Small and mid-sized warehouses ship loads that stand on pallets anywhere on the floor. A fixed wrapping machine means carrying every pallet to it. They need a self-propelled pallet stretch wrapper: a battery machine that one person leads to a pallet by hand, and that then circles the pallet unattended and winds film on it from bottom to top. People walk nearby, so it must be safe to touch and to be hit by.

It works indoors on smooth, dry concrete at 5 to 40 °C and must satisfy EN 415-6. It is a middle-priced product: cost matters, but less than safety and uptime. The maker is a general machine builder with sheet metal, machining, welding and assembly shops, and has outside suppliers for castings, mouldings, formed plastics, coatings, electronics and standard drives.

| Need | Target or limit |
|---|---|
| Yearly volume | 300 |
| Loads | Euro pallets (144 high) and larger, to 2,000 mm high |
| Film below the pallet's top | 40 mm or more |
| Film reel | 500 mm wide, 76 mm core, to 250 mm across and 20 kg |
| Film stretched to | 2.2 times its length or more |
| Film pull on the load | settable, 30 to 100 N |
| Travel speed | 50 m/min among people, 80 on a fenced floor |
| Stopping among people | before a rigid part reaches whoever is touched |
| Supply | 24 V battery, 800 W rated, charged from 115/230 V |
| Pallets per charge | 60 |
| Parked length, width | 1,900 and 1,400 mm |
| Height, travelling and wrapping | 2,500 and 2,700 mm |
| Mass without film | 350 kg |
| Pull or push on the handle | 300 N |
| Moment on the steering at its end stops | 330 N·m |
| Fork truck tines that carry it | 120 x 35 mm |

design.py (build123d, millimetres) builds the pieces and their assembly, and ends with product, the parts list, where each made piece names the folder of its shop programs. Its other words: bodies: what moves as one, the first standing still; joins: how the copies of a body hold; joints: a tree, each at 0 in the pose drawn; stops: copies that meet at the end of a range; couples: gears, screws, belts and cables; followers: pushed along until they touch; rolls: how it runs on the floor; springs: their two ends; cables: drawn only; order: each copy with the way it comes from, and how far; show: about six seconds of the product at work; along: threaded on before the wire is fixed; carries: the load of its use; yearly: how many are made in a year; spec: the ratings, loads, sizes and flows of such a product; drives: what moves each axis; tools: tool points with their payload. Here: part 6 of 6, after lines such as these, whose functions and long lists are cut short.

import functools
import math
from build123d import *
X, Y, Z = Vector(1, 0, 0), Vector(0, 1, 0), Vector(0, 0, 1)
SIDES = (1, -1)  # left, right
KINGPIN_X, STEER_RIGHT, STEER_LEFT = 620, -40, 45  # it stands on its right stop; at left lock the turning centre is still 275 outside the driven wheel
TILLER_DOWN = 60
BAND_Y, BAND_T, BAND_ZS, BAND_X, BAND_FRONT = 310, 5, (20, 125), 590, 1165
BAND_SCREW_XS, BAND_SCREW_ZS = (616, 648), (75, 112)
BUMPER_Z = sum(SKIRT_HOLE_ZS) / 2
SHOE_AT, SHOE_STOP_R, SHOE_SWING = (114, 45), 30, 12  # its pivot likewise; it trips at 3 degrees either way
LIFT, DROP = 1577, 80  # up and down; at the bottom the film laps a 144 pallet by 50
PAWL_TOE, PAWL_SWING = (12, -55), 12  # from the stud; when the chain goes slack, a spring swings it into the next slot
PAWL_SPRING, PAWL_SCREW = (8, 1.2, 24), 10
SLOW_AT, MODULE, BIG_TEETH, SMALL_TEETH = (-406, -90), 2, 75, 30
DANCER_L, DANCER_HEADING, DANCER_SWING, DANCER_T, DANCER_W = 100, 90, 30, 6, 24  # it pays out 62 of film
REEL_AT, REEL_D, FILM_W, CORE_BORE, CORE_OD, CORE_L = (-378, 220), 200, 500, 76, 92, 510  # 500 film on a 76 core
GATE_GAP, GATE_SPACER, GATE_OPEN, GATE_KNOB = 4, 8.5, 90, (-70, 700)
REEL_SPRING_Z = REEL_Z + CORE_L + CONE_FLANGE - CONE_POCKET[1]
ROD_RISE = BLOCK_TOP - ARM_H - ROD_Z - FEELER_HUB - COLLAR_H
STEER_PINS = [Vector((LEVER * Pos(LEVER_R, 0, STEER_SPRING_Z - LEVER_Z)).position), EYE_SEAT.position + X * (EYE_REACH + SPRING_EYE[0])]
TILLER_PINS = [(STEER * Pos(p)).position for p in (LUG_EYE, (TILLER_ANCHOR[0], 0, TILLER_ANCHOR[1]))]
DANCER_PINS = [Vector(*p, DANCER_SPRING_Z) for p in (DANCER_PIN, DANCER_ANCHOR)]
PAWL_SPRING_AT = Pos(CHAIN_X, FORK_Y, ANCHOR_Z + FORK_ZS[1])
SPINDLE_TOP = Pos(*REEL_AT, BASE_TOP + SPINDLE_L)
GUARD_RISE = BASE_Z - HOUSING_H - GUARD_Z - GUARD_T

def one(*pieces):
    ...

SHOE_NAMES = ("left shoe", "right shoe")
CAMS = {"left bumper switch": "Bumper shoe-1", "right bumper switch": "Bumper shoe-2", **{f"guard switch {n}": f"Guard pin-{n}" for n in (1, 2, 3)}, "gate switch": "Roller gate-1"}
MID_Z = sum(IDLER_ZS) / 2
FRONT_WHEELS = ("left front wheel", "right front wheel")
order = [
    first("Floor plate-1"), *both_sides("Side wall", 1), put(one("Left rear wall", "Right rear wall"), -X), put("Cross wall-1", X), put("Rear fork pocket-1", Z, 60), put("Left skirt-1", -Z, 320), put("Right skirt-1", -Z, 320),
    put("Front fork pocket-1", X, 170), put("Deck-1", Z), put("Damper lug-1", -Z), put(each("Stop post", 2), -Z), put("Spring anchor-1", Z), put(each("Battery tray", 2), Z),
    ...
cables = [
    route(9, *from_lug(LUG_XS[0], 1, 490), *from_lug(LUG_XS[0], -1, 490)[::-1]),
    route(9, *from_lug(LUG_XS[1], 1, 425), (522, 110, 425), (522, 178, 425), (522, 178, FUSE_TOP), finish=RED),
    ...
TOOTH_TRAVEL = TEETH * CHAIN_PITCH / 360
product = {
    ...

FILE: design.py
    "stops": [{"joint": name, "at": value, "between": pair} for name, value, pair in (
        ("steering", 0, ["Fork crown-1", "Stop sleeve-1"]), ("steering", STEER_LEFT - STEER_RIGHT, ["Fork crown-1", "Stop sleeve-2"]),
        ("tiller", 0, ["Cross pin-2", "Fork cheek-1"]), ("tiller", TILLER_DOWN, ["Tiller stem-1", "Cross pin-1"]),
        ("feeler height", 0, one("Height collar", "Clamp block")), ("feeler height", ROD_RISE, one("Wheel collar", "Clamp block")),
        *((name, s * SHOE_SWING, [f"Bumper shoe-{n}", f"Shoe pin-{2 * n}"]) for n, name in enumerate(SHOE_NAMES, 1) for s in SIDES),
        ("lift", -DROP, one("Lift buffer", "Floor plate")), ("lift", LIFT, ["Lift buffer-3", "Mast cap-1"]), *(("fall catch", a, one("Chain anchor", "Catch fork")) for a in (0, PAWL_SWING)),
        ("dancer", 0, one("Dancer pin", "Head plate")), ("dancer", DANCER_SWING, one("Dancer pin", "Head plate")),
        ("gate", 0, one("Roller gate", "Gate catch")), ("gate", GATE_OPEN, ["Roller gate-1", "Gate stud-3"]),
        ("foot guard", 0, ["Spring pin-3", "Base plate-1"]), ("foot guard", GUARD_RISE, one("Foot guard", "Roller housing")))],
    "couples": [
        {"follows": "lift sprocket", "drive": "lift", "ratio": 1 / TOOTH_TRAVEL, "between": one("Lift sprocket", "Chain anchor"), "belt": "Lift chain-1"},
        {"follows": "top sprocket", "drive": "lift sprocket", "between": one("Idler sprocket", "Lift sprocket"), "belt": "Lift chain-1"},
        {"follows": "slow roller", "drive": "pre-stretch", "ratio": -SMALL_TEETH / BIG_TEETH, "between": ["Stretch gear-1", "Stretch pinion-2"]},
        {"follows": "fast roller", "drive": "slow roller", "ratio": -BIG_TEETH / SMALL_TEETH, "between": one("Stretch pinion", "Stretch gear")},
    ],
    "followers": [{"joint": "damper", "between": one("Damper rod", "Fork crown"), "toward": 1}, {"joint": "dancer damper", "between": one("Dancer damper rod", "Dancer pin"), "toward": 1},
                  *({"joint": name, "between": [f"Switch plunger-{n}", cam], "toward": -1} for n, (name, cam) in enumerate(CAMS.items(), 1))],
    "springs": [{"copy": name, "from": [a, list(Vector(p))], "to": [b, list(Vector(q))]} for name, a, b, (p, q) in (
        ("Steering spring-1", "steering", "chassis", STEER_PINS), ("Tiller spring-1", "tiller", "steering", TILLER_PINS), ("Dancer spring-1", "dancer", "lift", DANCER_PINS),
        ("Bumper band-1", *SHOE_NAMES, [(BAND_SCREW_XS[0], s * (BAND_Y - BAND_T), BUMPER_Z) for s in SIDES]), ("Reel spring-1", "reel", "lift", ((*REEL_AT, REEL_SPRING_Z), SPINDLE_TOP.position)),
        ("Pawl spring-1", "fall catch", "lift", (PAWL_SPRING_AT.position, PAWL_SPRING_AT.position + Z * PAWL_SPRING[2])))],
    "drives": [
        {"joint": "traction", "by": one("Traction gearmotor", "Traction output"), "rated": 45, "peak": 70, "speed": 495, "brake": True},
        {"joint": "lift", "by": one("Lift gearmotor", "Lift output"), "rated": 860, "peak": 1250, "speed": 88, "brake": True},
        {"joint": "pre-stretch", "by": one("Stretch gearmotor", "Stretch output"), "rated": 4.4, "peak": 7, "speed": 2100},
    ],
    "carries": [{"on": one("Reel cone"), "newtons": 200}],
    "tools": [{"on": "Reel spindle-1", "at": [*REEL_AT, MID_Z], "payload_kg": 20}],
    "rolls": {"along": [1, 0, 0], "wheels": [["traction", "Rear wheel tread-1"], ["right wheel", "Rear wheel tread-2"]], "driven_by": "traction"},
    "cables": cables,
    "order": order,
    "show": [
        {"move": {"steering": -STEER_RIGHT, "tiller": 35}, "seconds": 1},
        {"move": {"tiller": 0, "lift": -DROP, "traction": 120, **dict.fromkeys(FRONT_WHEELS, 150)}, "seconds": 1},
        {"move": {"traction": 400, "lift": LIFT, "pre-stretch": 1080, "dancer": 18, "reel": 170, "feeler wheel": -330, **dict.fromkeys(FRONT_WHEELS, 495)}, "seconds": 2.5, "steady": True},
        {"move": {"traction": 600, "lift": -DROP, "pre-stretch": 1900, "dancer": 8, "reel": 300, "feeler wheel": -570, **dict.fromkeys(FRONT_WHEELS, 745)}, "seconds": 2, "steady": True},
    ],
    "spec": {"size": [1680, 1270, None], "grams": 350000, "volts": 24, "watts": 800,  # 2428 high with the carriage raised
             "loads": [{"joint": "tiller", "newtons": 300}, {"joint": "steering", "newton_metres": 330}]},
}
